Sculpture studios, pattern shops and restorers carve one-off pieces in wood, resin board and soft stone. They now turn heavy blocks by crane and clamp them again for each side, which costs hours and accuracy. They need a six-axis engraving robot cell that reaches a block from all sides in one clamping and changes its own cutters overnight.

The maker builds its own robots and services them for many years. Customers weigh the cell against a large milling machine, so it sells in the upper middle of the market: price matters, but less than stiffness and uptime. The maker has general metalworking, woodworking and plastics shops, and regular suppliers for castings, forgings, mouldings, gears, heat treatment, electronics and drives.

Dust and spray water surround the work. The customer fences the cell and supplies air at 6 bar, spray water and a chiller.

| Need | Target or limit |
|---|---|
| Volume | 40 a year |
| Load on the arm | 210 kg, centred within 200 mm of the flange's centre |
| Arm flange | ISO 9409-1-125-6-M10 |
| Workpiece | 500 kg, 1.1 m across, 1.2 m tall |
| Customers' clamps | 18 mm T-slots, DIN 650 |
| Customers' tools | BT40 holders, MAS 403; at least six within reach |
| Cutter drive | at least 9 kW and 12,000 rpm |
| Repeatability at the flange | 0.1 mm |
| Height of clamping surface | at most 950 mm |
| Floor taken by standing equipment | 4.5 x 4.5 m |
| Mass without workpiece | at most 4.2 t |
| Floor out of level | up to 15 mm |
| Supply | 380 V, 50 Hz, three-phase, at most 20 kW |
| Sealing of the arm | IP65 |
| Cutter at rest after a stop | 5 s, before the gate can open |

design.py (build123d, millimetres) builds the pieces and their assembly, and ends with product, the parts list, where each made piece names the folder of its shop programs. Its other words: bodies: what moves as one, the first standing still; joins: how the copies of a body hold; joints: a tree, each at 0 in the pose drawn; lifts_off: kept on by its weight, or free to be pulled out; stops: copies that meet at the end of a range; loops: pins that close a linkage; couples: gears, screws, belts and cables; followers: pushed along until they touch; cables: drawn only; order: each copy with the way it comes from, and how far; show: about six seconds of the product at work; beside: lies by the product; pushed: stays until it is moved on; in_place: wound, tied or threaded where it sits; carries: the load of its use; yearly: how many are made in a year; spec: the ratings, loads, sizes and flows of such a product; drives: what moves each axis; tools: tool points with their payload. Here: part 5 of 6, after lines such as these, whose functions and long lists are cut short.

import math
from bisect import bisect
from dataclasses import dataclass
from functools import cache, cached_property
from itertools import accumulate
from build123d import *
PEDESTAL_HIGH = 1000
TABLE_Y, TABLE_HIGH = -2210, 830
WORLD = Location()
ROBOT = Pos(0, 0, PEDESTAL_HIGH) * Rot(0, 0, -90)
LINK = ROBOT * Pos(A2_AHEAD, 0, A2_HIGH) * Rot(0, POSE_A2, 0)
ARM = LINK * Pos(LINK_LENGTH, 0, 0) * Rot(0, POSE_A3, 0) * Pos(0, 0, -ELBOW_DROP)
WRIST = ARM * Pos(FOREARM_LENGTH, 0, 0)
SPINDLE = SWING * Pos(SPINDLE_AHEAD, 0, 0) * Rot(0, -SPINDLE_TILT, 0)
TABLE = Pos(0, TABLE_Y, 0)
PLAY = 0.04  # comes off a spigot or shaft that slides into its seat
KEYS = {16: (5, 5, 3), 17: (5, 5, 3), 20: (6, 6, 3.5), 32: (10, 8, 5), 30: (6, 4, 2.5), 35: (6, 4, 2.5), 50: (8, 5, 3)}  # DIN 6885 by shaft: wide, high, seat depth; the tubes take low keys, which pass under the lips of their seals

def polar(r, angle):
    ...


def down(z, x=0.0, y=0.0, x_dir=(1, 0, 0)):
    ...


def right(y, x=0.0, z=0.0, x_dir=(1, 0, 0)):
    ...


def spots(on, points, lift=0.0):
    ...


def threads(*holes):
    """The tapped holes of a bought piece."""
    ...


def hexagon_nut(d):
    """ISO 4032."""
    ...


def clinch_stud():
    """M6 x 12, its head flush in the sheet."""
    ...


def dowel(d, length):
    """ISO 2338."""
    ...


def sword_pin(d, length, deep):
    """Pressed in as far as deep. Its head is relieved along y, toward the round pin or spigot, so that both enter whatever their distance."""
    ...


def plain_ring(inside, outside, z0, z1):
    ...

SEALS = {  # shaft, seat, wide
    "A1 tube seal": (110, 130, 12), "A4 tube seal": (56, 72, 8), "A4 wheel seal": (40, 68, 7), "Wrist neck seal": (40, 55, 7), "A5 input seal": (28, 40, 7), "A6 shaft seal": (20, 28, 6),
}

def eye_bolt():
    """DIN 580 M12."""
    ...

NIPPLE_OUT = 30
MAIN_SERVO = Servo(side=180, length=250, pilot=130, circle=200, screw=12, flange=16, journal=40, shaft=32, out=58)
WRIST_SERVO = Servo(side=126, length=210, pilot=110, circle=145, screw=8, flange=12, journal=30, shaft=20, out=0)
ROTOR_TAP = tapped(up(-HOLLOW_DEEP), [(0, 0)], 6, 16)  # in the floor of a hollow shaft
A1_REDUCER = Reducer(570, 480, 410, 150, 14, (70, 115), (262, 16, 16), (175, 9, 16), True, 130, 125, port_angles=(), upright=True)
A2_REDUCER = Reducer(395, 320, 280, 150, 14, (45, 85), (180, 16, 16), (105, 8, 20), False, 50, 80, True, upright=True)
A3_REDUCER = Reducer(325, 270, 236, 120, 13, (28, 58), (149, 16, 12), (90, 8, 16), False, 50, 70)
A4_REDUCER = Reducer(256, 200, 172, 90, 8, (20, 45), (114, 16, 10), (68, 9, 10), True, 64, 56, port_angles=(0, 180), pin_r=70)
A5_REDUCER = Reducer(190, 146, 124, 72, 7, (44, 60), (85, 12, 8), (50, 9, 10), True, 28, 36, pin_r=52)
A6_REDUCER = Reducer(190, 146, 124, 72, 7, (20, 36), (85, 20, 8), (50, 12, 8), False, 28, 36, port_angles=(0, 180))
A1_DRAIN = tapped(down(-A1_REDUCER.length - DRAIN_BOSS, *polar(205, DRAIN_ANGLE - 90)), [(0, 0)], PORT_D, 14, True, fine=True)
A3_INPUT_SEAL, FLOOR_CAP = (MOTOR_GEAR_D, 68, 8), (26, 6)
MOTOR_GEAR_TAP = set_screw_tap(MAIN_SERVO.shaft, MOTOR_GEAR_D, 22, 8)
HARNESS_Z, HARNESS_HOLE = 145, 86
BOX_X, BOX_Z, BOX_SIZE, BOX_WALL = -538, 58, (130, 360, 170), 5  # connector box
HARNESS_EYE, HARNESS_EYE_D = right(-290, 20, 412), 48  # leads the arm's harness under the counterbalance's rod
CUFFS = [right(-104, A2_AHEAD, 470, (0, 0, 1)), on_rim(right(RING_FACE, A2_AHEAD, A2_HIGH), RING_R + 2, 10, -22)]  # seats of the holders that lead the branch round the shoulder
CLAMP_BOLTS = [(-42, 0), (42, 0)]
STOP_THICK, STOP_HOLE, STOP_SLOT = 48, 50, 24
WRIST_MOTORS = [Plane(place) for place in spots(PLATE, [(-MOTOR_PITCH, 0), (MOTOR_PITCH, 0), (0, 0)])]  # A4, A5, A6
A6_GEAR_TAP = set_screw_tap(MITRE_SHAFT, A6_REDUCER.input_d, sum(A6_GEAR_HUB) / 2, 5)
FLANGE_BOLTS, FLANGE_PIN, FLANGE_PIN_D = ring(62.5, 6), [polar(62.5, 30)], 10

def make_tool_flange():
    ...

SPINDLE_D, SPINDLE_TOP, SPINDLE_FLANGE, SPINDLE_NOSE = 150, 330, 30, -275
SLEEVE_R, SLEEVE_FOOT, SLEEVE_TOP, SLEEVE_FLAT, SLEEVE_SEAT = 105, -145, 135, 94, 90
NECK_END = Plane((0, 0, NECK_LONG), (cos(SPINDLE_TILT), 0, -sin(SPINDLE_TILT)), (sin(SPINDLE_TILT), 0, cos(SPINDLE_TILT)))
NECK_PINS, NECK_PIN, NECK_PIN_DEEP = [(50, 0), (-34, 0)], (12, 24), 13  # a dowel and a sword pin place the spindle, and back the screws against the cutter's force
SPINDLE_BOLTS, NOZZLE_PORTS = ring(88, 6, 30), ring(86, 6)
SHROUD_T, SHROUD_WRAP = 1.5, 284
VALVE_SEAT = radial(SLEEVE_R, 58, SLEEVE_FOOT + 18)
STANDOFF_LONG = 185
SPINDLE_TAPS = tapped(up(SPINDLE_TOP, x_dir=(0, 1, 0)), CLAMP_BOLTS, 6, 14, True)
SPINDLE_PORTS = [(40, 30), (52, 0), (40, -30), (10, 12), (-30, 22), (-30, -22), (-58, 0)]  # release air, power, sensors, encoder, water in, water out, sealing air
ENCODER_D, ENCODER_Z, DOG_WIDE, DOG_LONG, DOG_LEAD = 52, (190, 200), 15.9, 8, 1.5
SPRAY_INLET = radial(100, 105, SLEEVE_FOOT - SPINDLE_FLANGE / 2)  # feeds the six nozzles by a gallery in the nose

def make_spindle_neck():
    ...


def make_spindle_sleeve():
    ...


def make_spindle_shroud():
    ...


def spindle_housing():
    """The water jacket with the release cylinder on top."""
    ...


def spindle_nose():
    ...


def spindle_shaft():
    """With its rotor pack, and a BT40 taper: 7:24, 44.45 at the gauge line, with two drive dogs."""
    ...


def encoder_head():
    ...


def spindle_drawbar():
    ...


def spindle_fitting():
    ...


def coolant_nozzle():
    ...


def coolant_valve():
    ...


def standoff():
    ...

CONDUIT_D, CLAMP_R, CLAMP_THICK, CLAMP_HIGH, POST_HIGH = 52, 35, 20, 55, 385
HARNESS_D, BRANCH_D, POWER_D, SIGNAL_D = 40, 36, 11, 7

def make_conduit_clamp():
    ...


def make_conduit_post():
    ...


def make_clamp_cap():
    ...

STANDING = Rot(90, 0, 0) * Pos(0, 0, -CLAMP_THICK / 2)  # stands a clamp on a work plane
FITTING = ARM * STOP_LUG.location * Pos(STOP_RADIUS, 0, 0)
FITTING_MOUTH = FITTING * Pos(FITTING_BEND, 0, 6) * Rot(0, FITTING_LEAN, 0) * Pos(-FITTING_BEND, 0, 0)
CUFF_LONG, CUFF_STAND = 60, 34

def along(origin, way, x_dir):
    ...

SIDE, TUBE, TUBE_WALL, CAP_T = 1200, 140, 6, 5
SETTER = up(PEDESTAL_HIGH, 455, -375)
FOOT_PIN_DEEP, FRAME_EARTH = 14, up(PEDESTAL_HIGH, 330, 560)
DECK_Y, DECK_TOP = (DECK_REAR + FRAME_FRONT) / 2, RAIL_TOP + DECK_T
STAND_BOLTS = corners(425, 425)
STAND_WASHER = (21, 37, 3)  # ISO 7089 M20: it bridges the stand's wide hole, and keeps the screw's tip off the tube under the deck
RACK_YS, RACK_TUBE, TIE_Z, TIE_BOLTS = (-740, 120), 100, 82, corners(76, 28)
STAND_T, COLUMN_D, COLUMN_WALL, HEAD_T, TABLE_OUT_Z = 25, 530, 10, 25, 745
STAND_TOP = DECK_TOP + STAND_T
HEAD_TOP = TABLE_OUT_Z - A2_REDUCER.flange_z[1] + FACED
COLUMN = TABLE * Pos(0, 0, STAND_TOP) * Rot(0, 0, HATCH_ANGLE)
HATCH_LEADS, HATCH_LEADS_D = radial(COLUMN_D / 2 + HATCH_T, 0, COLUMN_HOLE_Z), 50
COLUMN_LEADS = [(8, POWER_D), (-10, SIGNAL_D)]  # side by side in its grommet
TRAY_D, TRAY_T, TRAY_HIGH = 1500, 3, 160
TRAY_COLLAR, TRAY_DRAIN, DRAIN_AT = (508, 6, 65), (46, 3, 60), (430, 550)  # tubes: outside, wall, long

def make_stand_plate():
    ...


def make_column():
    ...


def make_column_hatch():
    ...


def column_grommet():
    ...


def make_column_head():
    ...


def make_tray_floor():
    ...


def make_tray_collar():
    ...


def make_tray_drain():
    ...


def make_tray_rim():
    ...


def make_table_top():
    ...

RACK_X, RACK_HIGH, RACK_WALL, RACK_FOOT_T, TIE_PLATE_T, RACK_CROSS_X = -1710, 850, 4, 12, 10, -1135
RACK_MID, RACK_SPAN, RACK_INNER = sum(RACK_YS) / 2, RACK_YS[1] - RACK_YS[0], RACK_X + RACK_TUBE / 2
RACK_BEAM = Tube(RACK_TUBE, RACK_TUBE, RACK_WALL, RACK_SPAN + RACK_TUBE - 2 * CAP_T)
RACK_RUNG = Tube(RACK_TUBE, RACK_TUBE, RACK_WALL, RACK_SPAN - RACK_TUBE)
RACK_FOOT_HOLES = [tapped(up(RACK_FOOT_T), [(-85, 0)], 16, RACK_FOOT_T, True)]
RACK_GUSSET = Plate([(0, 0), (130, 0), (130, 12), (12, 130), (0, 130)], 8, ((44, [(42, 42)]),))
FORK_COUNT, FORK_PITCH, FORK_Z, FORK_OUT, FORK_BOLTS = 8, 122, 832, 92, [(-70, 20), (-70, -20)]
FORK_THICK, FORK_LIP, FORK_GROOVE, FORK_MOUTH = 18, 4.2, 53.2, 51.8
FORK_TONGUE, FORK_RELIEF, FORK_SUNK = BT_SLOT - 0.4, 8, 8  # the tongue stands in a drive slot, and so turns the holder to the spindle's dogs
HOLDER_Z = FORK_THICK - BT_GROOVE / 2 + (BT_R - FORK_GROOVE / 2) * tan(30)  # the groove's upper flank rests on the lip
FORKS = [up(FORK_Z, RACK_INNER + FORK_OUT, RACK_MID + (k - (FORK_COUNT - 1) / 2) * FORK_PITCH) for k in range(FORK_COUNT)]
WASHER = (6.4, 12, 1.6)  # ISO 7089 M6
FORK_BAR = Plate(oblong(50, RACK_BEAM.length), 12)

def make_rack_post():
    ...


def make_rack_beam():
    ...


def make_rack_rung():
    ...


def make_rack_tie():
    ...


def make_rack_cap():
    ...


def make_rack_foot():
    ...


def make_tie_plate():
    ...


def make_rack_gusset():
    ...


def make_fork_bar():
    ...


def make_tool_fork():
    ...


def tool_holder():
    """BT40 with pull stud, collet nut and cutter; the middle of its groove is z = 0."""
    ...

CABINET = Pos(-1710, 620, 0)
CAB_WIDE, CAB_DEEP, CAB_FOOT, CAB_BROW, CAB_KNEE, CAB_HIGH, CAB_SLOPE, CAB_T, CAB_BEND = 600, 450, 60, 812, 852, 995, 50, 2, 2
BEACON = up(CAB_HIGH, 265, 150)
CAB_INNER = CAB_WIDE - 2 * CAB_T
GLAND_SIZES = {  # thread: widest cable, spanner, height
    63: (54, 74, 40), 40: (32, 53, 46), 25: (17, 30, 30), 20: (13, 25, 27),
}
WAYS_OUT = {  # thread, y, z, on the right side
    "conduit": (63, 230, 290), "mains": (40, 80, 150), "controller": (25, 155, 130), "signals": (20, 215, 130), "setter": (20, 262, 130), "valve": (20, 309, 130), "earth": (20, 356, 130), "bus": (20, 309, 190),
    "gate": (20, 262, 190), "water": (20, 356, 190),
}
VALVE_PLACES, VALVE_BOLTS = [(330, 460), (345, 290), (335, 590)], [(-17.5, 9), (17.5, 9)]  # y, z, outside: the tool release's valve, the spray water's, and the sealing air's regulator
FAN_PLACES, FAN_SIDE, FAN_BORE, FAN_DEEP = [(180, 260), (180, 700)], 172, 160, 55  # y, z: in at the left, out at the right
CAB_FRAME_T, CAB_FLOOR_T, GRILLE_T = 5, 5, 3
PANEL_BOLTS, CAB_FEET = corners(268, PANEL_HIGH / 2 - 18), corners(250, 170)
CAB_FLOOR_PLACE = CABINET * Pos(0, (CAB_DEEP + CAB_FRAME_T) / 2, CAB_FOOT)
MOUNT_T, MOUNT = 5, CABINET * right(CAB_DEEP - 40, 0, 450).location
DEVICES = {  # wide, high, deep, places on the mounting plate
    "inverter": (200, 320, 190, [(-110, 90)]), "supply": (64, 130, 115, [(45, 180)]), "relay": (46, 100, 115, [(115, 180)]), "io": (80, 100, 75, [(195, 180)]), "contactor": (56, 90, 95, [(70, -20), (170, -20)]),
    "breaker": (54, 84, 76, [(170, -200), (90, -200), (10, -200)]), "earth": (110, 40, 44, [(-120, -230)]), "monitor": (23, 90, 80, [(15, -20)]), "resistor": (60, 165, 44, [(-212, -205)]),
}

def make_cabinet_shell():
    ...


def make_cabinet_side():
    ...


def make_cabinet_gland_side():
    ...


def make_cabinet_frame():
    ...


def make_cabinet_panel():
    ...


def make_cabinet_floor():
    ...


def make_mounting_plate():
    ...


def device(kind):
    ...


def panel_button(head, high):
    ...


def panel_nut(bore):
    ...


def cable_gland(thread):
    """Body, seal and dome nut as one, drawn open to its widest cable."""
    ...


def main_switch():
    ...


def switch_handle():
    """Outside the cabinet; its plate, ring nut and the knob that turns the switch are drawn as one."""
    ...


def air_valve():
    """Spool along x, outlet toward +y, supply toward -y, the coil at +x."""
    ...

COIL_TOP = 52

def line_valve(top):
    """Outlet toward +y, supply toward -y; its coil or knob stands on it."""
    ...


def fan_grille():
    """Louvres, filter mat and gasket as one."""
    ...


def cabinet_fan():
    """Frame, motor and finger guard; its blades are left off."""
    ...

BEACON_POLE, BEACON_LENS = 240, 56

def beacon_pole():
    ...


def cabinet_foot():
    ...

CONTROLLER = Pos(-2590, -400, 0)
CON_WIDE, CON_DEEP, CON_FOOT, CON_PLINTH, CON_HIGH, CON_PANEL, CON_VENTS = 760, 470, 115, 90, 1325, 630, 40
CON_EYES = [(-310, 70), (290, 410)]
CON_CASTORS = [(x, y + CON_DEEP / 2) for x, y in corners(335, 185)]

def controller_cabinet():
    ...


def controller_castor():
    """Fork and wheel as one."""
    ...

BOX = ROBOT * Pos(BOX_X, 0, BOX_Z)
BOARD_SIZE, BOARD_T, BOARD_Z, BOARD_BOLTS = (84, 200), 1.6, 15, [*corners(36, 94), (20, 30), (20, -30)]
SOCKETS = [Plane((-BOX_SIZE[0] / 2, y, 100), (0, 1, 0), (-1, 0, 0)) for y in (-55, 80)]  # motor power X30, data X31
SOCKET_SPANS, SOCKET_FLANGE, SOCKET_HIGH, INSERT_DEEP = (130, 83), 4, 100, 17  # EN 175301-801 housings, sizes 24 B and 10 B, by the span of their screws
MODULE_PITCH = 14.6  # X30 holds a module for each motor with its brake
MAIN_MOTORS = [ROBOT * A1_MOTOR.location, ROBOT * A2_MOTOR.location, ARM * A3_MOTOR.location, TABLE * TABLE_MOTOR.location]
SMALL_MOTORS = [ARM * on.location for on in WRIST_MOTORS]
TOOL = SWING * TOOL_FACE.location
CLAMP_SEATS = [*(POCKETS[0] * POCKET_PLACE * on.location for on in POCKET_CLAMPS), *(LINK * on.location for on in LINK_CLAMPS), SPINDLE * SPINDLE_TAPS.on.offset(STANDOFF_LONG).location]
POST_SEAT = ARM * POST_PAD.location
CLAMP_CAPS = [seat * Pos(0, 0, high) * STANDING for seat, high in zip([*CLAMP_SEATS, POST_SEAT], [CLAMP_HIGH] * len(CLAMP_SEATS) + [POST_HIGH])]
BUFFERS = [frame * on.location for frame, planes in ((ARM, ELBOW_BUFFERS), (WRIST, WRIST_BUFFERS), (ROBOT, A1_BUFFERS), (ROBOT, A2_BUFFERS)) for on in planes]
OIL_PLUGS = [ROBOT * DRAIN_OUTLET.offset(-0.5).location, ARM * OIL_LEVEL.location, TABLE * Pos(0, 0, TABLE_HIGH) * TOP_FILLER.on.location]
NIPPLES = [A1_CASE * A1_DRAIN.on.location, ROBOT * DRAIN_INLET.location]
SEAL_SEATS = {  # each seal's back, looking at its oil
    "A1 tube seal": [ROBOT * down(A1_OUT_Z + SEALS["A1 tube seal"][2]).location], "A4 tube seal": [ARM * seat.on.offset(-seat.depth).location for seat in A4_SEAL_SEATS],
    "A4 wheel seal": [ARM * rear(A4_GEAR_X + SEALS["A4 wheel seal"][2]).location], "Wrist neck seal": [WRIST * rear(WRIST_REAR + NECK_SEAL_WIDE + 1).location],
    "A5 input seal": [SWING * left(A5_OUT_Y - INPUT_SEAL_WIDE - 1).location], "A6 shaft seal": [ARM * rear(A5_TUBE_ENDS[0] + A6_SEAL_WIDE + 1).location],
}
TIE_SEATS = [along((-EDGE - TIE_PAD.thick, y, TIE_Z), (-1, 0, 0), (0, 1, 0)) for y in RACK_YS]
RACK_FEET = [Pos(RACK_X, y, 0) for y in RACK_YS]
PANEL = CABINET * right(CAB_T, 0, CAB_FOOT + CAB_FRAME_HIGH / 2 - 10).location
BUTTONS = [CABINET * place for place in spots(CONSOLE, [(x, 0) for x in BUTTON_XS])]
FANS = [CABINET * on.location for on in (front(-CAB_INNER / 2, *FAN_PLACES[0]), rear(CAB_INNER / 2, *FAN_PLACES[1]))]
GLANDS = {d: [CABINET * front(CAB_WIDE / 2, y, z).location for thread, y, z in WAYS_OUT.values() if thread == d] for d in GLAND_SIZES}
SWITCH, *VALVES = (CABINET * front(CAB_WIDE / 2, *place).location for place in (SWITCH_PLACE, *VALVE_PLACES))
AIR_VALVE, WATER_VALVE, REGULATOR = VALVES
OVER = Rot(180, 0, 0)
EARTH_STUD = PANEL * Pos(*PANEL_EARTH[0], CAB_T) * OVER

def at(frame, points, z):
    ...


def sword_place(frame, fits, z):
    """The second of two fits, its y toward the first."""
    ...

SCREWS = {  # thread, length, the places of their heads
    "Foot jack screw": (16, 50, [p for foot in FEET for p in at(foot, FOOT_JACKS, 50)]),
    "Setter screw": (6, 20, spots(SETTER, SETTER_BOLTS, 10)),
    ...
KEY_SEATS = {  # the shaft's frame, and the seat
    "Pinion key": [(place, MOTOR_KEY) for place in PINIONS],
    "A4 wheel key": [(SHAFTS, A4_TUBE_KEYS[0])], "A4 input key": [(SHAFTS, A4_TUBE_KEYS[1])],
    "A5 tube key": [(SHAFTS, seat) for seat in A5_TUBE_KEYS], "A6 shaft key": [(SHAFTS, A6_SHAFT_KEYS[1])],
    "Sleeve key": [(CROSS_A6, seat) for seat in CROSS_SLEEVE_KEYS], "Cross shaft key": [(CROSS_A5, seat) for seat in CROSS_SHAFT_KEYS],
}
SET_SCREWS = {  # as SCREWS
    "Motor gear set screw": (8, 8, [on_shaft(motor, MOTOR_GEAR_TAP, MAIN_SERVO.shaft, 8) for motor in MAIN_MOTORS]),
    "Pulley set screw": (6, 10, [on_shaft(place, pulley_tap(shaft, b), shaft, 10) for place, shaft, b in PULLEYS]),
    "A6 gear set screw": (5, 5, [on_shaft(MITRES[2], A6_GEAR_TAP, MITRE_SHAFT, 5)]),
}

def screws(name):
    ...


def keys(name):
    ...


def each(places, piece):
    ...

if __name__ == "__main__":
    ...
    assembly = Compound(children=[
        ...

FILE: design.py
        TOOL * make_tool_flange(),  # Tool flange-1
        *each(at(TOOL, FLANGE_PIN, -12), dowel(FLANGE_PIN_D, 20)),  # Flange pin
        *screws("Motor gear set screw"),  # Motor gear set screw
        *screws("Pulley set screw"),  # Pulley set screw
        *screws("A6 gear set screw"),  # A6 gear set screw
        *keys("Pinion key"),  # Pinion key
        *keys("A4 wheel key"),  # A4 wheel key
        *keys("A4 input key"),  # A4 input key
        *keys("A5 tube key"),  # A5 tube key
        *keys("A6 shaft key"),  # A6 shaft key
        *keys("Sleeve key"),  # Sleeve key
        *keys("Cross shaft key"),  # Cross shaft key

        TOOL * make_spindle_neck(),  # Spindle neck-1
        *each(at(TOOL * NECK_END.location, NECK_PINS[:1], -NECK_PIN_DEEP), dowel(*NECK_PIN)),  # Neck pin
        sword_place(TOOL * NECK_END.location, NECK_PINS, -NECK_PIN_DEEP) * sword_pin(*NECK_PIN, NECK_PIN_DEEP),  # Neck sword pin-1
        SPINDLE * make_spindle_sleeve(),  # Spindle sleeve-1
        SPINDLE * make_spindle_shroud(),  # Spindle shroud-1
        SPINDLE * spindle_housing(),  # Spindle housing-1
        SPINDLE * spindle_nose(),  # Spindle nose-1
        SPINDLE * plain_ring(80, 124, -110, 120),  # Spindle stator-1
        *each([SPINDLE * Pos(0, 0, z) for z in (-250, -222)], plain_ring(60, 95, 0, 18)),  # Spindle front bearing
        SPINDLE * plain_ring(40, 72, 160, 178),  # Spindle rear bearing-1
        SPINDLE * plain_ring(20, 100, 256, 280),  # Spindle piston-1
        SPINDLE * spindle_shaft(),  # Spindle shaft-1
        SPINDLE * spindle_drawbar(),  # Spindle drawbar-1
        SPINDLE * plain_ring(40 - PLAY, ENCODER_D, *ENCODER_Z),  # Spindle encoder wheel-1
        SPINDLE * encoder_head(),  # Spindle encoder head-1
        SPINDLE * plain_ring(16.3, 31.5, -60, 200),  # Spindle disc stack-1
        *each([*at(SPINDLE, SPINDLE_PORTS, SPINDLE_TOP), SPINDLE * SPRAY_INLET.location], spindle_fitting()),  # Spindle fitting
        *each([SPINDLE * Rot(0, 0, a) * down(SLEEVE_FOOT - SPINDLE_FLANGE, NOZZLE_PORTS[0][0]).location for a in range(0, 360, 60)], coolant_nozzle()),  # Nozzle
        SPINDLE * VALVE_SEAT.offset(SHROUD_T).location * coolant_valve(),  # Coolant valve-1
        *each(at(SPINDLE * SPINDLE_TAPS.on.location, CLAMP_BOLTS, 0), standoff()),  # Standoff
        *each([seat * STANDING for seat in CLAMP_SEATS], make_conduit_clamp()),  # Conduit clamp
        POST_SEAT * STANDING * make_conduit_post(),  # Conduit post-1
        *each(CLAMP_CAPS, make_clamp_cap()),  # Clamp cap

        TABLE * Pos(0, 0, DECK_TOP) * make_stand_plate(),  # Stand plate-1
        *each(at(TABLE, STAND_BOLTS, STAND_TOP), plain_ring(*STAND_WASHER[:2], 0, STAND_WASHER[2])),  # Stand washer
        COLUMN * make_column(),  # Column-1
        COLUMN * make_column_hatch(),  # Column hatch-1
        COLUMN * HATCH_LEADS.location * column_grommet(),  # Column grommet-1
        TABLE * Pos(0, 0, HEAD_TOP - HEAD_T) * make_column_head(),  # Column head-1
        TABLE * Pos(0, 0, HEAD_TOP) * make_tray_floor(),  # Tray floor-1
        TABLE * Pos(0, 0, HEAD_TOP + TRAY_T) * make_tray_collar(),  # Tray collar-1
        TABLE * Pos(*DRAIN_AT, HEAD_TOP - TRAY_DRAIN[2]) * make_tray_drain(),  # Tray drain-1
        *each([TABLE * Pos(0, 0, HEAD_TOP + TRAY_T) * Rot(0, 0, a) for a in (60, 240)], make_tray_rim()),  # Tray rim
        TABLE * Pos(0, 0, TABLE_HIGH) * make_table_top(),  # Table top-1

        *each(RACK_FEET, make_rack_foot()),  # Rack foot
        *each([p for foot in RACK_FEET for p in at(foot, RACK_FOOT_HOLES[0].at, RACK_FOOT_T)], hexagon_nut(16)),  # Rack lock nut
        *each([foot * Pos(0, 0, RACK_FOOT_T) for foot in RACK_FEET], make_rack_post()),  # Rack post
        along((RACK_X, RACK_MID - RACK_BEAM.length / 2, RACK_HIGH - RACK_TUBE / 2), (0, 1, 0), (1, 0, 0)) * make_rack_beam(),  # Rack beam-1
        *each([right(RACK_MID + y, RACK_X, RACK_HIGH - RACK_TUBE / 2).location for y in (-RACK_BEAM.length / 2, RACK_BEAM.length / 2 + CAP_T)], make_rack_cap()),  # Rack cap
        *each([along((x, RACK_MID - RACK_RUNG.length / 2, TIE_Z), (0, 1, 0), (1, 0, 0)) for x in (RACK_X, RACK_CROSS_X)], make_rack_rung()),  # Rack rung
        *each([seat * Pos(0, 0, TIE_PLATE_T) for seat in TIE_SEATS], make_rack_tie()),  # Rack tie
        *each(TIE_SEATS, make_tie_plate()),  # Tie plate
        *each([right(y + RACK_GUSSET.thick / 2, RACK_INNER, TIE_Z + RACK_TUBE / 2).location for y in RACK_YS], make_rack_gusset()),  # Rack gusset
        Pos(RACK_INNER + 25, RACK_MID, FORK_Z - FORK_BAR.thick) * make_fork_bar(),  # Fork bar-1
        *each([on.location for on in FORKS], make_tool_fork()),  # Tool fork
        *each([p for on in FORKS for p in spots(on, FORK_BOLTS, FORK_THICK - FORK_SUNK)], plain_ring(*WASHER[:2], 0, WASHER[2])),  # Fork washer
        *each([on.offset(HOLDER_Z).location for on in FORKS[:3]], tool_holder()),  # Tool holder

        CABINET * make_cabinet_shell(),  # Cabinet shell-1
        CABINET * along((-CAB_WIDE / 2, 0, 0), (1, 0, 0), (0, 1, 0)) * make_cabinet_side(),  # Cabinet side-1
        CABINET * along((CAB_INNER / 2, 0, 0), (1, 0, 0), (0, 1, 0)) * make_cabinet_gland_side(),  # Cabinet gland side-1
        CAB_FLOOR_PLACE * make_cabinet_floor(),  # Cabinet floor-1
        PANEL * Pos(0, 10, -CAB_FRAME_T) * make_cabinet_frame(),  # Cabinet frame-1
        PANEL * make_cabinet_panel(),  # Cabinet panel-1
        MOUNT * make_mounting_plate(),  # Mounting plate-1
        *each(at(CAB_FLOOR_PLACE, CAB_FEET, 0), cabinet_foot()),  # Cabinet foot
        *each(at(CAB_FLOOR_PLACE, CAB_FEET, CAB_FLOOR_T), hexagon_nut(12)),  # Foot nut
        EARTH_STUD * clinch_stud(),  # Earth stud-1
        EARTH_STUD * Pos(0, 0, CAB_T) * hexagon_nut(6),  # Earth nut-1
        *each(at(MOUNT, DEVICES["inverter"][3], MOUNT_T), device("inverter")),  # Inverter
        *each(at(MOUNT, DEVICES["supply"][3], MOUNT_T), device("supply")),  # Power supply
        *each(at(MOUNT, DEVICES["relay"][3], MOUNT_T), device("relay")),  # Safety relay
        *each(at(MOUNT, DEVICES["monitor"][3], MOUNT_T), device("monitor")),  # Standstill monitor
        *each(at(MOUNT, DEVICES["resistor"][3], MOUNT_T), device("resistor")),  # Braking resistor
        *each(at(MOUNT, DEVICES["io"][3], MOUNT_T), device("io")),  # Bus module
        *each(at(MOUNT, DEVICES["contactor"][3], MOUNT_T), device("contactor")),  # Contactor
        *each(at(MOUNT, DEVICES["breaker"][3][:1], MOUNT_T), device("breaker")),  # Spindle breaker
        *each(at(MOUNT, DEVICES["breaker"][3][1:2], MOUNT_T), device("breaker")),  # Controller breaker
        *each(at(MOUNT, DEVICES["breaker"][3][2:], MOUNT_T), device("breaker")),  # Supply breaker
        *each(at(MOUNT, DEVICES["earth"][3], MOUNT_T), device("earth")),  # Earth bar
        SWITCH * main_switch(),  # Main switch-1
        SWITCH * switch_handle(),  # Switch handle-1
        AIR_VALVE * air_valve(),  # Air valve-1
        WATER_VALVE * line_valve(COIL_TOP),  # Water valve-1
        REGULATOR * line_valve(64),  # Air regulator-1
        *each([p * OVER for valve in VALVES for p in at(valve, VALVE_BOLTS, -CAB_T)], hexagon_nut(3)),  # Air valve nut
        *each(FANS, cabinet_fan()),  # Fan
        *each([fan * Pos(0, 0, -CAB_T) * OVER for fan in FANS], fan_grille()),  # Fan grille
        *each(GLANDS[63], cable_gland(63)),  # Gland M63
        *each(GLANDS[63], panel_nut(63)),  # Gland nut M63
        *each(GLANDS[40], cable_gland(40)),  # Gland M40
        *each(GLANDS[40], panel_nut(40)),  # Gland nut M40
        *each(GLANDS[25], cable_gland(25)),  # Gland M25
        *each(GLANDS[25], panel_nut(25)),  # Gland nut M25
        *each(GLANDS[20], cable_gland(20)),  # Gland M20
        *each(GLANDS[20], panel_nut(20)),  # Gland nut M20
        BUTTONS[0] * panel_button(22, 24),  # Key switch-1
        BUTTONS[1] * panel_button(42, 34),  # Stop button-1
        BUTTONS[2] * panel_button(24, 18),  # Start button-1
        *each(BUTTONS, panel_nut(22)),  # Button nut
        CABINET * BEACON.location * beacon_pole(),  # Beacon pole-1
        CABINET * BEACON.location * panel_nut(18),  # Beacon nut-1
        CABINET * BEACON.offset(BEACON_POLE).location * plain_ring(12, 48, 0, BEACON_LENS),  # Beacon green-1
        CABINET * BEACON.offset(BEACON_POLE + BEACON_LENS).location * plain_ring(12, 48, 0, BEACON_LENS),  # Beacon amber-1
        CABINET * BEACON.offset(BEACON_POLE + 2 * BEACON_LENS).location * plain_ring(12, 48, 0, BEACON_LENS),  # Beacon red-1
        CONTROLLER * controller_cabinet(),  # Controller cabinet-1
        *each(at(CONTROLLER, CON_CASTORS, 0), controller_castor()),  # Controller castor
        *each(at(CONTROLLER, CON_EYES, CON_HIGH), eye_bolt()),  # Controller eye

        *screws("Foot jack screw"),  # Foot jack screw
        *screws("Setter screw"),  # Setter screw
        *screws("Foot bolt"),  # Foot bolt
        *screws("Band screw"),  # Band screw
        *screws("Box screw"),  # Box screw
        *screws("Board screw"),  # Board screw
        *screws("Socket screw"),  # Socket screw
        *screws("Lid screw"),  # Lid screw
        *screws("A1 case screw"),  # A1 case screw
        *screws("A1 carrier screw"),  # A1 carrier screw
        *screws("Main servo screw"),  # Main servo screw
        *screws("A2 case screw"),  # A2 case screw
        *screws("A2 carrier screw"),  # A2 carrier screw
        *screws("Pin screw"),  # Pin screw
        *screws("Hood screw"),  # Hood screw
        *screws("Pocket screw"),  # Pocket screw
        *screws("A3 case screw"),  # A3 case screw
        *screws("A3 carrier screw"),  # A3 carrier screw
        *screws("Plate screw"),  # Plate screw
        *screws("Retainer screw"),  # Retainer screw
        *screws("A4 pinion screw"),  # A4 pinion screw
        *screws("A5 pinion screw"),  # A5 pinion screw
        *screws("Wrist servo screw"),  # Wrist servo screw
        *screws("Fitting screw"),  # Fitting screw
        *screws("A4 case screw"),  # A4 case screw
        *screws("A4 carrier screw"),  # A4 carrier screw
        *screws("Mitre screw"),  # Mitre screw
        *screws("Trunnion screw"),  # Trunnion screw
        *screws("A5 case screw"),  # A5 case screw
        *screws("A5 carrier screw"),  # A5 carrier screw
        *screws("Cross shaft screw"),  # Cross shaft screw
        *screws("Tensioner screw"),  # Tensioner screw
        *screws("Cover screw"),  # Cover screw
        *screws("A6 case screw"),  # A6 case screw
        *screws("A6 carrier screw"),  # A6 carrier screw
        *screws("Neck screw"),  # Neck screw
        *screws("Sleeve screw"),  # Sleeve screw
        *screws("Shroud screw"),  # Shroud screw
        *screws("Valve screw"),  # Valve screw
        *screws("Spindle screw"),  # Spindle screw
        *screws("Pocket clamp screw"),  # Pocket clamp screw
        *screws("Clamp screw"),  # Clamp screw
        *screws("Post screw"),  # Post screw
        *screws("Cap screw"),  # Cap screw
        *screws("Stand screw"),  # Stand screw
        *screws("Corner jack screw"),  # Corner jack screw
        *screws("Side jack screw"),  # Side jack screw
        *screws("Table case screw"),  # Table case screw
        *screws("Hatch screw"),  # Hatch screw
        *screws("Tray screw"),  # Tray screw
        *screws("Table top screw"),  # Table top screw
        *screws("Tie screw"),  # Tie screw
        *screws("Rack jack screw"),  # Rack jack screw
        *screws("Fork screw"),  # Fork screw
        *screws("Device screw"),  # Device screw
        *screws("Fan screw"),  # Fan screw
        *screws("Air valve screw"),  # Air valve screw
        *screws("Earth screw"),  # Earth screw
        *screws("Panel screw"),  # Panel screw
    ])


# ---------------------------------------------------------------- the product

ORANGE, RED, WHITE, BLACK, GREY = "#e8481f paint", "#d63a22 paint", "#ecebe4 paint", "#1b1b1d paint", "#8d9090 paint"
STEEL, SHEET, IRON, LIGHT, BAR = "mild steel S235", "steel DC01", "ductile iron", "aluminium A356", "aluminium 6061-T6"
GEAR_STEEL, SHAFT_STEEL = "case-hardening steel 16MnCr5", "alloy steel 42CrMo4"
OIL_SEAL, FAST_SEAL = ("black rubber", "rubber NBR"), ("black rubber", "rubber FKM")  # FKM where a lip runs at 7 to 10 m/s
PAINTED_OVER = ("A3 case screw", "A4 case screw", "A5 case screw", "A6 case screw", "Cover screw")


def made(material, finish, *names):
    return {name: {"folder": name.lower().replace(" ", "_"), "material": material, "finish": finish} for name in names}


def bought(what, grams, finish="steel", material="steel C45", **more):
    return {"bought": what, "grams": grams, "finish": finish, "material": material, **more}


def servo_pieces(kind, what, grams):
    parts = ("housing", "stator", "rotor", "brake", "resolver", "bearing", "seal")
    looks = ((BLACK, BAR), ("copper", "copper"), (), (), ("copper", "copper"), (), FAST_SEAL)
    pieces = {f"{kind} servo {part}": bought(what, g, *look) for part, g, look in zip(parts, grams, looks)}
    if kind == "Wrist":
        pieces["Wrist servo rotor"]["threads"] = threads(ROTOR_TAP)
    return pieces


def reducer_pieces(kind, g, what, grams, input_tap=None):
    parts = ("case", "carrier", "disc", "crank", "bearing", "input", "seal", "plug")
    looks = ((ORANGE,), (), (), (), (), (), OIL_SEAL, ("zinc steel",))
    pieces = {f"{kind} reducer {part}": bought(what, weight, *look) for part, weight, look in zip(parts, (*grams, 7), looks) if part != "plug" or g.ports}
    if not g.through:
        pieces[f"{kind} reducer carrier"]["threads"] = threads(g.carrier_taps)
    if g.motor:
        pieces[f"{kind} reducer case"]["threads"] = threads(g.motor_taps)
    if g == A1_REDUCER:
        pieces[f"{kind} reducer case"]["threads"] = threads(A1_DRAIN)
    if input_tap:
        pieces[f"{kind} reducer input"]["threads"] = threads(input_tap)
    return pieces


def unit_pieces(kind, what, **grams):
    return {f"{kind} {part}": bought(what, g) for part, g in grams.items()}


def key_piece(seat):
    wide, high, _ = KEYS[seat.shaft]
    return bought(f"parallel key DIN 6885, {wide} x {high} x {seat.length}", round(0.007 * wide * high * seat.length, 1))


def n(name, last, first=1):
    """Copies of a piece."""
    return [f"{name}-{k}" for k in range(first, last + 1)]


def one(*names):
    return [f"{name}-1" for name in names]


def all_screws(*names):
    return [copy for name in names for copy in n(name, len(SCREWS[name][2]))]


def stator(kind, k):
    return [*(f"{kind} servo {part}-{k}" for part in ("housing", "stator", "brake", "resolver", "seal")), *n(f"{kind} servo bearing", 2 * k, 2 * k - 1)]


def mounted_stator(kind, k):
    return [*stator(kind, k), *n(f"{kind} servo screw", 4 * k, 4 * k - 3)]


def servo(kind, k):
    return [*stator(kind, k), f"{kind} servo rotor-{k}"]


def casing(kind, k=1):
    pairs = ("bearing",) if kind == "A1" else ("bearing", "plug")
    return [f"{kind} reducer case-{k}", f"{kind} reducer seal-{k}", *(copy for part in pairs for copy in n(f"{kind} reducer {part}", 2 * k, 2 * k - 1))]


def carrier(kind, k=1):
    return [f"{kind} reducer carrier-{k}", *n(f"{kind} reducer disc", 2 * k, 2 * k - 1), *n(f"{kind} reducer crank", 3 * k, 3 * k - 2)]


def reducer(kind, k=1):
    return [*casing(kind, k), *carrier(kind, k)]


def mitre(kind):
    return one(*(f"{kind} mitre {part}" for part in ("housing", "input", "output")))


def rings(kind):
    return one(f"{kind} bearing outer", f"{kind} bearing inner")


def point(frame, x=0.0, y=0.0, z=0.0):
    return [round(v, 4) for v in (frame * Pos(x, y, z)).position]


def way(frame, x=0.0, y=0.0, z=0.0):
    return [round(v, 7) for v in ((frame * Pos(x, y, z)).position - frame.position).normalized()]


AHEAD, BEHIND, LEFT, RIGHT, ABOVE, BELOW = (1, 0, 0), (-1, 0, 0), (0, 1, 0), (0, -1, 0), (0, 0, 1), (0, 0, -1)


def hinge(name, on, frame, axis, limits=None, posed=0, moves=None):
    joint = {"name": name, "type": "hinge", "on": on, "moves": moves or name, "at": point(frame), "axis": way(frame, *axis)}
    return joint | ({"range": [v - posed for v in limits]} if limits else {})


def geared(follows, drive, ratio, follower, driver, unit=True):
    return {"follows": follows, "drive": drive, "ratio": ratio, "between": [follower, driver]} | ({"unit": True} if unit else {})


def drive(joint, kind, k, rated, peak, speed, **more):
    return {"joint": joint, "by": [f"{kind} servo stator-{k}", f"{kind} servo rotor-{k}"], "rated": rated, "peak": peak, "speed": speed, "brake": True, **more}


def joined(how, first, *others):
    return [[first, other, how] for other in others]


def put(copies, travel, source=ABOVE, frame=WORLD):
    return {"put": [copies] if isinstance(copies, str) else copies, "from": way(frame, *source), "travel": travel}


def start(copies):
    return {"put": [copies] if isinstance(copies, str) else copies}


def group(name, *steps):
    return {"group": name, "steps": list(steps)}


def fasten(name, first=1, last=None, room=10):
    """A step for each direction from which these screws go in."""
    _, length, places = (SCREWS | SET_SCREWS)[name]
    steps = {}
    for k, place in list(enumerate(places, 1))[first - 1:last]:
        steps.setdefault(tuple(way(place, *ABOVE)), []).append(f"{name}-{k}")
    return [put(copies, length + room, source) for source, copies in steps.items()]


def by_window(copies, *moves):
    """Into the welded cabinet through its open front."""
    return start(copies) | {"path": [[round(v, 3) for v in move] for move in (*moves, (0, -CAB_DEEP, 0))]}


def key_in(name, k=1):
    frame, seat = KEY_SEATS[name][k - 1]
    return put(f"{name}-{k}", 12, ABOVE, frame * seat.place)


def geared_motor(name, k, gear):
    """A main servo with its reducer's input gear."""
    return group(name, start(servo("Main", k)), put(gear, 70, ABOVE, MAIN_MOTORS[k - 1]), *fasten("Motor gear set screw", k, k))


def pulley_on(copy, k):
    return [put(copy, 40, RIGHT, WRIST), *fasten("Pulley set screw", k, k, 40)]


def tensioner_on(name, k):
    return [put(one(f"{name} hub", f"{name} roller"), 50, RIGHT, WRIST), *fasten("Tensioner screw", k, k, 20)]


def seal_in(name, k=1, travel=30):
    return put(f"{name}-{k}", travel, ABOVE, SEAL_SEATS[name][k - 1])


def plug_in(k):
    return put(f"Oil plug-{k}", 50, ABOVE, OIL_PLUGS[k - 1])


def buffers_in(first):
    return [put(f"Buffer-{k}", 30, ABOVE, BUFFERS[k - 1]) for k in (first, first + 1)]


SPINDLE_UNIT = "tool-change motor spindle BT40, 11 kW, 380 V, 15000 rpm, water-cooled, with encoder and sealing air"
BALANCER_UNIT = "hydropneumatic counterbalance cylinder 70/40 x 276 with two nitrogen accumulators of 0.95 l, its eyes on sealed needle bearings RNA 6906"
TENSIONER_UNIT = "belt tensioner, ball-bearing roller {} x {} on an eccentric hub"
BEACON_UNIT = "signal tower 24 V 5 W, three lamps, on a pole"
CONTROLLER_UNIT = "robot controller cabinet on castors, 380 V 7.3 kVA, seven servo axes"
SPINDLE_FIXED = [*one("Spindle housing", "Spindle nose", "Spindle stator", "Spindle rear bearing", "Spindle piston", "Spindle encoder head"), *n("Spindle front bearing", 2), *n("Spindle fitting", len(SPINDLE_PORTS) + 1)]
SPINDLE_TURNING = one("Spindle shaft", "Spindle drawbar", "Spindle disc stack", "Spindle encoder wheel")
BALANCER_FIXED = ["Balancer barrel-1", *(copy for part in ("Accumulator", "Pivot bearing", "Pivot seal", "Grease nipple") for copy in n(part, 2))]
BALANCER_MOVING = ["Balancer rod-1", "Rod guard-1", "Pivot bearing-3", *n("Pivot seal", 4, 3), "Grease nipple-3"]
BEACON_PARTS = one("Beacon pole", "Beacon green", "Beacon amber", "Beacon red")
CONTROLLER_PARTS = ["Controller cabinet-1", *n("Controller castor", 4)]

LEADS = (POWER_D, SIGNAL_D)  # of each motor: power with brake, and resolver


def via(body, frame, *marks):
    """Points of a cable on one body: (x, y, z), or (x, y, z, the way it runs there)."""
    return [(body, Vector(point(frame, *mark[:3])), Vector(way(frame, *mark[3])) if len(mark) > 3 else None) for mark in marks]


def cable(d, *runs, finish="black rubber"):
    marks = [mark for run in runs for mark in run]
    headings = [given or ((marks[k + 1][1] - p).normalized() + (p - marks[k - 1][1]).normalized()).normalized() for k, (_, p, given) in enumerate(marks)]
    return {"d": d, "finish": finish, "through": [[body, [round(v, 1) for v in p], [round(v, 3) for v in heading]] for (body, p, _), heading in zip(marks, headings)]}


def ring_of(body, seat, heading, high=CLAMP_HIGH):
    return via(body, seat, (0, -30 * heading[1], high, heading), (0, 30 * heading[1], high, heading))


def plug(body, m, motor, k):
    return via(body, motor, (*m.socket(k), LEFT))


def terminal(kind, side, leaving, x=0, k=0, row=0):
    """A terminal on top (side 1) or at the bottom (side -1) of a device; row 1 lies before the usual one, -1 behind it."""
    _, high, deep, places = DEVICES[kind]
    return via("frame", MOUNT, (places[k][0] + x, places[k][1] + side * high / 2, min(50, deep - 24) + 28 * row, (0, side if leaving else -side, 0)))


def gland(name, heading):
    thread, y, z = WAYS_OUT[name]
    return via("frame", CABINET, *((CAB_WIDE / 2 + run, y, z, heading) for run in (-24, GLAND_SIZES[thread][2] + 6)[::heading[0]]))


def in_cabinet(*marks):
    return via("frame", CABINET, *marks)


def on_floor(*marks):
    return via("frame", WORLD, *marks)

def at_switch(side, leaving, y=0):
    return via("frame", SWITCH, (side * 32, y, -40, (side if leaving else -side, 0, 0)))


def at_controller(x):
    return via("frame", CONTROLLER, (x, CON_DEEP + 330, 14, RIGHT), (x, CON_DEEP, CON_FOOT + CON_PLINTH + 50, RIGHT))


HARNESS_END, BRANCH_END, CONDUIT_END = (255, 125, 140), (330, 110, 1012), (125, 0, SPINDLE_TOP + STANDOFF_LONG + CLAMP_HIGH - 22)
CONDUIT_START, CONDUIT_FORK = (CAB_WIDE / 2 - 24, *WAYS_OUT["conduit"][1:]), (-1230, 850, 278)  # the hoses leave it by a branch outside the cabinet
HARNESS_START = -490  # in the connector box
BRANCH_IN_BASE = via("frame", ROBOT, (HARNESS_START, 0, HARNESS_Z - 20, AHEAD), (-415, 0, HARNESS_Z - 20, AHEAD), (-160, 0, 34, AHEAD), (20, 0, 215, ABOVE))
SPRAY_VALVE = SPINDLE * VALVE_SEAT.location
AIR_TEE = (-1395, 1035, 420)  # the sealing air branches off before the release valve
CABLES = [
    # The spindle's conduit with its slack for A1 behind the pedestal, and its leads and hoses.
    cable(
        CONDUIT_D, gland("conduit", AHEAD), on_floor((*CONDUIT_FORK, (1, 0, -0.15)), (-850, 800, 150, (1, -0.1, -0.1)), (-100, 790, 130, AHEAD), (190, 740, 370, ABOVE), (-190, 690, 560, BEHIND), (-530, 700, 760, (-0.45, 0, 1)), (-580, 745, 1230, ABOVE)),
        ring_of("carousel", CLAMP_SEATS[0], RIGHT), ring_of("carousel", CLAMP_SEATS[1], RIGHT), via("carousel", ROBOT, (30, -540, 300, (1, 0, -0.2)), (330, -515, 510, (0.2, 0, 1))),
        ring_of("link", CLAMP_SEATS[2], RIGHT), ring_of("link", CLAMP_SEATS[3], RIGHT), via("forearm", WORLD, (-410, -1140, 2780), (-270, -1270, 2920)),
        ring_of("forearm", POST_SEAT, RIGHT, POST_HIGH), via("forearm", WORLD, (0, -1790, 2770, (0, -0.45, -1))), via("wrist", WORLD, (0, -2160, 2385, RIGHT)),
        ring_of("flange", CLAMP_SEATS[4], RIGHT), via("flange", SPINDLE, (*CONDUIT_END, (1, 0, -0.4))),
    ),
    cable(40, via("flange", SPINDLE, (*CONDUIT_END, (1, 0, -0.4)), (227, 0, 455, BELOW), (205, 0, 405, (-1, 0, -0.7))), finish="light grey plastic"),  # their spiral wrap
    *(cable(d, via("flange", SPINDLE, (CONDUIT_END[0], 0.4 * y, CONDUIT_END[2], (1, 0, -0.4)), (215 + 4 * k, 0.5 * y, 455, BELOW), (160, y, 385 + 3 * k, BEHIND), (x + 45, y, 412 + 5 * k, (-1, 0, 0.1)), (x, y, SPINDLE_TOP + 34, BELOW)), finish=finish)
      for k, ((x, y), d, finish) in enumerate(zip(SPINDLE_PORTS, (8, 15, 7, 7, 10, 10, 6), ("black rubber", "black rubber", "grey plastic", "black rubber", "white plastic", "white plastic", "black rubber")))),
    cable(8, via("flange", SPINDLE, (*CONDUIT_END, (1, 0, -0.4)), (185, 50, 470, (-0.2, 0.5, -1)), (0, 100, 300, (-0.3, 0, -1)), (*polar(116, 100), 110, BELOW), (*polar(116, 95), 0, BELOW)), via("flange", SPRAY_VALVE, (16, 0, 13, BEHIND))),
    cable(8, via("flange", SPRAY_VALVE, (-22, -16, 13, RIGHT)), via("flange", SPINDLE, (*polar(168, 92), SPRAY_INLET.origin.Z)), via("flange", SPINDLE * SPRAY_INLET.location, (0, 0, 34, BELOW))),
    *(cable(10, on_floor((*CONDUIT_FORK, (-0.3, 1, -0.4)), (-1270 + 24 * k, 1130, 40), (-1250 + 24 * k, 1500, 5, LEFT)), finish="white plastic") for k in (0, 1)),
    cable(8, on_floor((-1330, 1500, 4, RIGHT), (-1390, 1150, 110), (-1401, 1050, 260, (0, -1, 1))), via("frame", WATER_VALVE, (0, -13.5, 9, LEFT))),
    cable(8, via("frame", WATER_VALVE, (0, 13.5, 9, LEFT)), in_cabinet((355, 284, 290, AHEAD)), on_floor((*CONDUIT_FORK, (1, -0.8, 0)))),
    cable(6, on_floor((*AIR_TEE, ABOVE), (-1398, 1025, 540, ABOVE)), via("frame", REGULATOR, (0, -13.5, 9, LEFT))),
    cable(6, via("frame", REGULATOR, (0, 13.5, 9, LEFT)), in_cabinet((375, 270, 560, (1, -0.3, -1))), on_floor((*CONDUIT_FORK, (0.5, 0, -1)))),
    cable(8, via("frame", AIR_VALVE, (0, 13.5, 9, LEFT)), in_cabinet((380, 255, 440, AHEAD)), on_floor((*CONDUIT_FORK, (1, 0, -0.8)))),
    cable(8, on_floor((-1300, 1500, 4, RIGHT), (-1370, 1120, 200), (*AIR_TEE, (0, -0.3, 1))), via("frame", AIR_VALVE, (-8, -13.5, 9, LEFT))),
    # The arm's harness: through A1's bore and the carousel's eye, in a loop into the link arm on A2's axis, and through it to the forearm.
    cable(
        HARNESS_D, via("frame", ROBOT, (HARNESS_START, 0, HARNESS_Z + 18, AHEAD), (-415, 0, HARNESS_Z + 18, AHEAD), (-165, 0, 75, AHEAD), (-22, 0, 215, ABOVE)),
        via("carousel", ROBOT, (-22, 0, 385, ABOVE), (-10, -150, 490, RIGHT), (*HARNESS_EYE.origin, RIGHT), (100, -375, 450), (200, -415, 590)),
        via("link", LINK, (-40, -390, 0), (200, -315, 0), (700, -310, 0, AHEAD), (1010, -335, 0, (1, -0.15, 0)), (1140, -400, -5, (1, -0.9, -0.1)), (1300, -480, -60, (1, -0.15, -0.6))),
        via("forearm", FITTING, (34, 0, 160, BELOW)), via("forearm", FITTING_MOUTH, (0, 0, 0, BELOW)), via("forearm", FITTING, (0, 0, 6, BELOW), (0, 0, -STOP_THICK, BELOW)),
        via("forearm", ARM, (240, 0, 160, (0.1, 1, 0)), (*HARNESS_END, (0, 1, -0.2))),
    ),
    # Its branch, round the shoulder to the A2 motor.
    cable(
        BRANCH_D, BRANCH_IN_BASE,
        via("carousel", ROBOT, (20, 0, 365, ABOVE), (95, -135, 470, (0.8, -0.6, -0.1)), *((*on.from_local_coords((0, end * CUFF_LONG / 2, CUFF_STAND)), -on.y_dir) for on in CUFFS for end in (1, -1)),
            (560, 20, 915, (-0.6, 0.6, 0.6)), (458, 48, 995, (-0.9, 0.1, 0.4)), (*BRANCH_END, (-0.3, 1, 0))),
    ),
    *(cable(d, BRANCH_IN_BASE, via("carousel", ROBOT, (18, 12 * k - 6, 375, ABOVE), (-70, 10 + 14 * k, 470 + 10 * k), (-185, 100 + 25 * k, 545)), plug("carousel", MAIN_SERVO, MAIN_MOTORS[0], k)) for k, d in enumerate(LEADS)),
    *(cable(d, via("carousel", ROBOT, (BRANCH_END[0] + 14 * k, *BRANCH_END[1:], (-0.3, 1, 0)), (230 + 14 * k, 215, 850, BELOW), (300 + 54 * k, 235, 620), (323 + 54 * k, 176, 594, RIGHT)), plug("carousel", MAIN_SERVO, MAIN_MOTORS[1], k)) for k, d in enumerate(LEADS)),
    *(cable(d, via("forearm", ARM, (HARNESS_END[0] + 10, HARNESS_END[1], HARNESS_END[2] - 10 * k, (0, 1, -0.2))), plug("forearm", MAIN_SERVO, MAIN_MOTORS[2], k)) for k, d in enumerate(LEADS)),
    *(cable(d, via("forearm", ARM, (HARNESS_END[0] - 8 * k, HARNESS_END[1], HARNESS_END[2] + 8 * j - 8, LEFT), (215, 190 - 12 * k, 30 - 12 * j), (90, 158 - 12 * k, -50 - 12 * j, BEHIND), (-130, 150 - 12 * k, -50 - 12 * j, BEHIND), (-325, 175 - 12 * k, on.origin.Z + 38 * k - 20)), plug("forearm", WRIST_SERVO, motor, k))
      for j, (on, motor) in zip((0, 2, 1), zip(WRIST_MOTORS, SMALL_MOTORS)) for k, d in enumerate(LEADS)),
    # In the connector box: a lead from each of X30's modules, those of A1 and A2 into the branch and the others into the harness; the data lead; the resolvers' leads.
    *(cable(POWER_D, via("frame", BOX * SOCKETS[0].location, ((k - 2.5) * MODULE_PITCH, 0, -INSERT_DEEP, BELOW)), via("frame", ROBOT, (HARNESS_START, y, HARNESS_Z + z, AHEAD)))
      for k, (y, z) in enumerate(((-8, -24), (4, -26), (-11, 12), (-11, 24), (1, 12), (1, 24)))),
    cable(6, via("frame", BOX, (INSERT_DEEP - BOX_SIZE[0] / 2, SOCKETS[1].origin.Y, 100, AHEAD), (-16, 84, BOARD_Z + BOARD_T, BELOW))),
    *(cable(4, via("frame", BOX, (30, 46 - 24 * k, BOARD_Z + BOARD_T, ABOVE), (14, 40 - 7 * k, 48)), via("frame", ROBOT, (HARNESS_START, 12, HARNESS_Z + z, AHEAD))) for k, z in enumerate((-19, -14, 10, 15, 20, 25))),
    # On the floor: X30 and X31, the table's motor, and the signals between the cabinets.
    *(cable(d, via("frame", BOX * on.location, (0, 0, SOCKET_HIGH, ABOVE)), via("frame", WORLD, (on.origin.Y, 830, 900, BELOW), (on.origin.Y - 60, 800, 260), (-480, 900 + 60 * k, 14, BEHIND), (-900, 520 - 50 * k, 14), (-1300, 480 - 40 * k, 14, BEHIND), (-2100, 540 - 30 * k, 14, BEHIND)), at_controller(200 + 70 * k))
      for k, (on, d) in enumerate(zip(SOCKETS, (28, 12)))),
    *(cable(d, via("frame", MAIN_MOTORS[3], (*MAIN_SERVO.socket(k), RIGHT)), via("frame", COLUMN * HATCH_LEADS.location, *((0, COLUMN_LEADS[k][0], z, ABOVE) for z in (-20, 10))),
            via("frame", TABLE, (-230 - 14 * k, 420, 300), (-330 - 14 * k, 540, 215, LEFT), (-350 - 14 * k, 630, 190, (0, 1, -0.5))),
            via("frame", WORLD, (-350 - 14 * k, -1300, 7, LEFT), (-350 - 14 * k, 600, 7, LEFT), (-650, 760 - 20 * k, 7, BEHIND), (-1000, 330 - 20 * k, 7), (-2000, 590 + 15 * k, 7, BEHIND)), at_controller(60 * k))
      for k, d in enumerate(LEADS)),
    cable(12, terminal("relay", -1, True, 14), via("frame", MOUNT, (150, 70, 130, RIGHT), (215, -200, 170, RIGHT)), gland("signals", AHEAD), on_floor((-1150, 820, 40), (-1030, 640, 40, RIGHT), (-1250, 560, 30, BEHIND), (-2300, 640, 12, BEHIND)), at_controller(-80)),
    cable(8, terminal("io", -1, True, 32), via("frame", MOUNT, (265, 60, 70, RIGHT), (245, -170, 95, RIGHT)), gland("bus", AHEAD), on_floor((-1120, 900, 40), (-980, 660, 30, RIGHT), (-1250, 600, 20, BEHIND), (-2400, 670, 8, BEHIND)), at_controller(-240)),
    cable(7, terminal("io", -1, True, 8), via("frame", MOUNT, (235, 60, 90, RIGHT), (235, -220, 135, RIGHT)), gland("setter", AHEAD), on_floor((-1000, 1000, 8, AHEAD), (480, 700, 300), (560, 630, 960, ABOVE), (560, 590, PEDESTAL_HIGH + 8, RIGHT), (560, -200, PEDESTAL_HIGH + 4, RIGHT)), via("frame", SETTER.location, (0, 30, 20, RIGHT))),
    # From the safety relay: the release valve, the water valve, and the gate of the site's fence.
    cable(7, terminal("relay", -1, True, 16, row=1), via("frame", MOUNT, (222, 50, 62, RIGHT), (222, -240, 95, RIGHT)), gland("valve", AHEAD), in_cabinet((385, 300, 260, ABOVE), (345, 250, 470, ABOVE)), via("frame", AIR_VALVE, (51, 38.5, 9, RIGHT))),
    cable(7, terminal("relay", -1, True, 16, row=-1), via("frame", MOUNT, (225, 50, 28, RIGHT), (230, -200, 50, RIGHT)), gland("water", AHEAD), in_cabinet((400, 350, 240, ABOVE)), via("frame", WATER_VALVE, (0, 0, COIL_TOP, BELOW))),
    cable(10, terminal("relay", -1, True, -10, row=1), via("frame", MOUNT, (115, 60, 125, RIGHT), (195, -180, 145, RIGHT)), gland("gate", AHEAD), on_floor((-1270, 960, 130, (0.4, 1, -0.6)), (-1200, 1200, 5, LEFT), (-1195, 1500, 5, LEFT)), finish="yellow plastic"),
    # The drain hoses of A1's oil and of the tray.
    cable(14, via("frame", NIPPLES[0], (0, 0, NIPPLE_OUT, ABOVE)), via("frame", NIPPLES[1], (0, 0, NIPPLE_OUT, BELOW))),
    cable(TRAY_DRAIN[0] + 6, via("frame", TABLE, (*DRAIN_AT, HEAD_TOP - TRAY_DRAIN[2], BELOW), (560, 600, 340), (760, 640, 90), (1000, 660, 26, AHEAD)), finish="grey plastic"),
    # The mains, from the floor through switch, breakers and contactors.
    cable(24, on_floor((-1150, 1500, 12, RIGHT), (-1120, 900, 70, RIGHT)), gland("mains", BEHIND), in_cabinet((185, 85, 260, ABOVE)), at_switch(-1, False)),
    *(cable(d, at_switch(1, True, 14 * k - 14), via("frame", MOUNT, (200 - 60 * k, 40, 230, RIGHT), (170 - 80 * k, -110, 120)), terminal("breaker", 1, False, k=k)) for k, d in enumerate((12, 10, 6))),
    cable(12, terminal("breaker", -1, True), via("frame", MOUNT, (130, -285, 110), (130, -170, 150, LEFT)), terminal("contactor", -1, False, k=1)),
    cable(10, terminal("contactor", 1, True, k=1), via("frame", MOUNT, (120, 75, 50, BEHIND)), terminal("contactor", 1, False)),
    cable(12, terminal("contactor", -1, True), via("frame", MOUNT, (10, -125, 50, BEHIND)), terminal("inverter", -1, False, 60)),
    cable(15, terminal("inverter", -1, True, -40), via("frame", MOUNT, (-60, -165, 175, AHEAD)), in_cabinet((*CONDUIT_START, AHEAD))),
    cable(16, terminal("breaker", -1, True, k=1), via("frame", MOUNT, (130, -320, 170)), gland("controller", AHEAD), on_floor((-1200, 720, 40), (-1150, 600, 60, (-0.4, -1, 0)), (-1450, 590, 50, BEHIND), (-2350, 590, 36, BEHIND)), at_controller(-160)),
    cable(6, terminal("breaker", -1, True, k=2), via("frame", MOUNT, (-30, -265, 90), (18, -100, 125, LEFT), (25, 60, 90, LEFT)), terminal("supply", -1, False)),
    # Earth wires.
    *(cable(d, *runs, finish="green plastic") for d, *runs in (
        (8, in_cabinet((CAB_WIDE / 2 - 24, *WAYS_OUT["mains"][1:], BEHIND)), terminal("earth", -1, False, 45)),
        (6, terminal("earth", 1, True, -30), terminal("inverter", -1, False, -70)),
        (4, terminal("earth", -1, True, -40), in_cabinet((0, 150, 100, AHEAD)), via("frame", EARTH_STUD, (0, 0, 12, BELOW))),
        (6, terminal("earth", -1, True, -15), in_cabinet((CAB_WIDE / 2 - 24, *WAYS_OUT["controller"][1:], AHEAD))),
        (8, terminal("earth", -1, True, 15), gland("earth", AHEAD), on_floor((-1000, 1060, 4, AHEAD), (300, 680, 300), (330, 625, 980, ABOVE), (330, 598, 1014, RIGHT)), via("frame", FRAME_EARTH.location, (0, 5, 5, RIGHT))),
        (8, via("frame", FRAME_EARTH.location, (-5, 0, 5, BEHIND)), via("frame", BOX, (-20, BOX_SIZE[1] / 2, 30, RIGHT))),
    )),
    # 24 V in the switch cabinet.
    cable(4, terminal("supply", 1, True), via("frame", MOUNT, (75, 280, 50, AHEAD)), terminal("relay", 1, False, -18)),
    cable(4, terminal("supply", 1, True, 8), via("frame", MOUNT, (120, 300, 30, AHEAD)), terminal("io", 1, False, -30)),
    cable(4, terminal("supply", 1, True, -16), in_cabinet((10, 170, 730, BEHIND), (-150, 130, 450), (FAN_DEEP - CAB_INNER / 2, 105, 320, BEHIND))),
    cable(4, terminal("supply", 1, True, 16), in_cabinet((150, 260, 760), (CAB_INNER / 2 - FAN_DEEP, 255, 760, AHEAD))),
    *(cable(4, terminal("relay", -1, True, -16 + 8 * k), terminal("contactor", 1, False, 18, k)) for k in (0, 1)),
    *(cable(4, via("frame", button, (0, 0, -45, BELOW)), via("frame", MOUNT, (95 + 8 * k, 330, 110)), terminal("relay", 1, False, 8 * k)) for k, button in enumerate(BUTTONS)),
    cable(5, via("frame", CABINET * BEACON.location, (0, 0, -14, BELOW)), terminal("io", 1, False, 25)),
    cable(6, terminal("io", 1, True, -14, row=-1), via("frame", MOUNT, (155, 262, 22, BEHIND)), terminal("relay", 1, False, 14, row=-1)),
    cable(5, terminal("monitor", 1, True, row=-1), via("frame", MOUNT, (58, 78, 22, (1, 0.4, 0))), terminal("relay", -1, False, -12, row=-1)),
    # The spindle's control: its encoder, the braking resistor, and the standstill monitor on the motor's terminals; the inverter's control lead and its safe stop; the spindle's sensors and its thermal switch.
    cable(7, terminal("inverter", -1, True, 10, row=2), via("frame", MOUNT, (-30, -140, 195, AHEAD)), in_cabinet((*CONDUIT_START, AHEAD))),
    cable(9, terminal("inverter", -1, True, -88, row=-1), terminal("resistor", 1, False, 14)),
    cable(6, terminal("inverter", -1, True, -40, row=-1), via("frame", MOUNT, (-65, -130, 22, AHEAD)), terminal("monitor", -1, False, row=-1)),
    cable(9, terminal("inverter", 1, True, 50), via("frame", MOUNT, (70, 335, 60, AHEAD)), terminal("io", 1, False)),
    cable(5, terminal("relay", 1, True, -9), via("frame", MOUNT, (40, 305, 75, BEHIND)), terminal("inverter", 1, False, 80)),
    cable(7, terminal("io", -1, True, -20), via("frame", MOUNT, (215, 40, 150, RIGHT)), in_cabinet((*CONDUIT_START, AHEAD))),
    cable(4, terminal("relay", -1, True, 2), via("frame", MOUNT, (190, 40, 170, RIGHT)), in_cabinet((*CONDUIT_START, AHEAD))),
]

product = {
    "name": "Six-axis engraving robot cell",
    "yearly": 40,
    "pieces": {
        **made(STEEL, RED, "Foot", "Rail", "Cross tube", "Leg", "Diagonal", "Crown tube", "Brace", "Tube cap", "Gusset", "Tie pad", "Top plate", "Deck", "Stand plate", "Column", "Column head"),
        **made(SHEET, RED, "Column hatch"),
        **made(STEEL, WHITE, "Tray floor", "Tray rim", "Tray collar", "Tray drain", "Rack foot", "Rack post", "Rack beam", "Rack cap", "Rack rung", "Rack tie", "Tie plate", "Rack gusset", "Fork bar", "Cabinet floor", "Cabinet frame", "Mounting plate"),
        **made(STEEL, GREY, "Pocket plate", "Fork pocket"),
        **made(SHEET, WHITE, "Cabinet shell", "Cabinet side", "Cabinet gland side", "Cabinet panel"),
        **made(SHEET, BLACK, "Spindle shroud"),
        **made(IRON, ORANGE, "Base", "Carousel", "Link arm"),
        **made("cast iron", "#d9cda4 paint", "Table top"),
        **made(LIGHT, ORANGE, "Forearm", "Wrist housing", "Belt cover", "Swing body"),
        **made(BAR, ORANGE, "Motor plate", "Reducer cap"),
        **made(BAR, BLACK, "Spindle neck", "Spindle sleeve"),
        **made(BAR, WHITE, "Conduit clamp", "Conduit post", "Clamp cap"),
        **made("aluminium 5052-H32", BLACK, "Base band", "Left base band"),
        **made(LIGHT, BLACK, "Balancer hood"),
        **made("acetal (POM)", "black plastic", "Tool fork"),
        **made(GEAR_STEEL, "steel", "A4 pinion", "A5 pinion", "A4 wheel", "A5 wheel"),
        **made(SHAFT_STEEL, "steel", "A4 tube", "A5 tube", "Cross sleeve", "Trunnion"),
        **made(GEAR_STEEL, "blackened steel", "Horn pin", "Rod pin"),
        **made(SHAFT_STEEL, "blackened steel", "Stop pin", "Tool flange"),
        **made("wear steel 450 HB", "blackened steel", "Stop ring"),
        **made("hardened shaft steel", "steel", "A6 shaft", "Cross shaft"),
        **made("FR4", "green plastic", "Resolver board"),

        **servo_pieces("Main", "AC servo motor 5.5 kW 380 V, 26 Nm, 80 Nm peak, 4600 rpm at most, with shaft seal, 24 V brake and resolver", (8000, 8300, 6300, 3000, 300, 370, 11)),
        **servo_pieces("Wrist", "AC servo motor 3 kW 380 V, 9.5 Nm, 24 Nm peak, 6000 rpm at most, hollow shaft, with shaft seal, 24 V brake and resolver", (3600, 3200, 2600, 1200, 160, 170, 9)),
        **reducer_pieces("A1", A1_REDUCER, "hollow cycloidal reducer 570, ratio 185", (56000, 47000, 13000, 2400, 3500, 700, 350), MOTOR_GEAR_TAP),
        "A1 reducer centre gear": bought("hollow cycloidal reducer 570, ratio 185", 7500),
        **reducer_pieces("Main", A2_REDUCER, "cycloidal reducer 395, ratio 235, with motor flange", (33000, 28000, 6800, 1500, 1700, 1500, 140), MOTOR_GEAR_TAP),
        **reducer_pieces("A3", A3_REDUCER, "cycloidal reducer 325, ratio 210", (16000, 15500, 3800, 850, 950, 3100, 60), MOTOR_GEAR_TAP),
        "A3 reducer input seal": bought("cycloidal reducer 325, ratio 210", 14, *FAST_SEAL),
        "A1 floor cap": bought("sealing cap {} x {}".format(*FLOOR_CAP), 3, *OIL_SEAL),
        "Cover cap": bought("sealing cap {} x {}, painted over".format(*FLOOR_CAP), 3, ORANGE, OIL_SEAL[1]),
        **{name: bought("radial shaft seal DIN 3760 A, {} x {} x {}".format(*size), round(0.0011 * (size[1] ** 2 - size[0] ** 2) * size[2]), *(OIL_SEAL if name in ("A1 tube seal", "A5 input seal") else FAST_SEAL))
           for name, size in SEALS.items()},
        **reducer_pieces("A4", A4_REDUCER, "hollow cycloidal reducer 256, ratio 81", (6300, 5600, 1400, 250, 400, 560, 36)),
        **reducer_pieces("A5", A5_REDUCER, "cycloidal reducer 190, ratio 81", (2600, 2500, 680, 115, 170, 170, 17)),
        **reducer_pieces("A6", A6_REDUCER, "cycloidal reducer 190, ratio 121", (3400, 2650, 680, 115, 170, 280, 17), A6_GEAR_TAP),
        **unit_pieces("A5 mitre", "spiral bevel gearbox 1:1, 82 cartridge, hollow input 35", housing=1500, input=100, output=480),
        **unit_pieces("A6 mitre", "spiral bevel gearbox 1:1, 82 cartridge, hollow input 20", housing=1500, input=250, output=400),
        **unit_pieces("Swing mitre", "spiral bevel gearbox 1:1, 82 cartridge, hollow input 30", housing=1500, input=150, output=400),
        **unit_pieces("A4 bearing", "ball bearing 6010-2RS, 50 x 80 x 16", outer=110, inner=150),
        **unit_pieces("A5 bearing", "ball bearing 6007-2RS, 35 x 62 x 14", outer=66, inner=88),
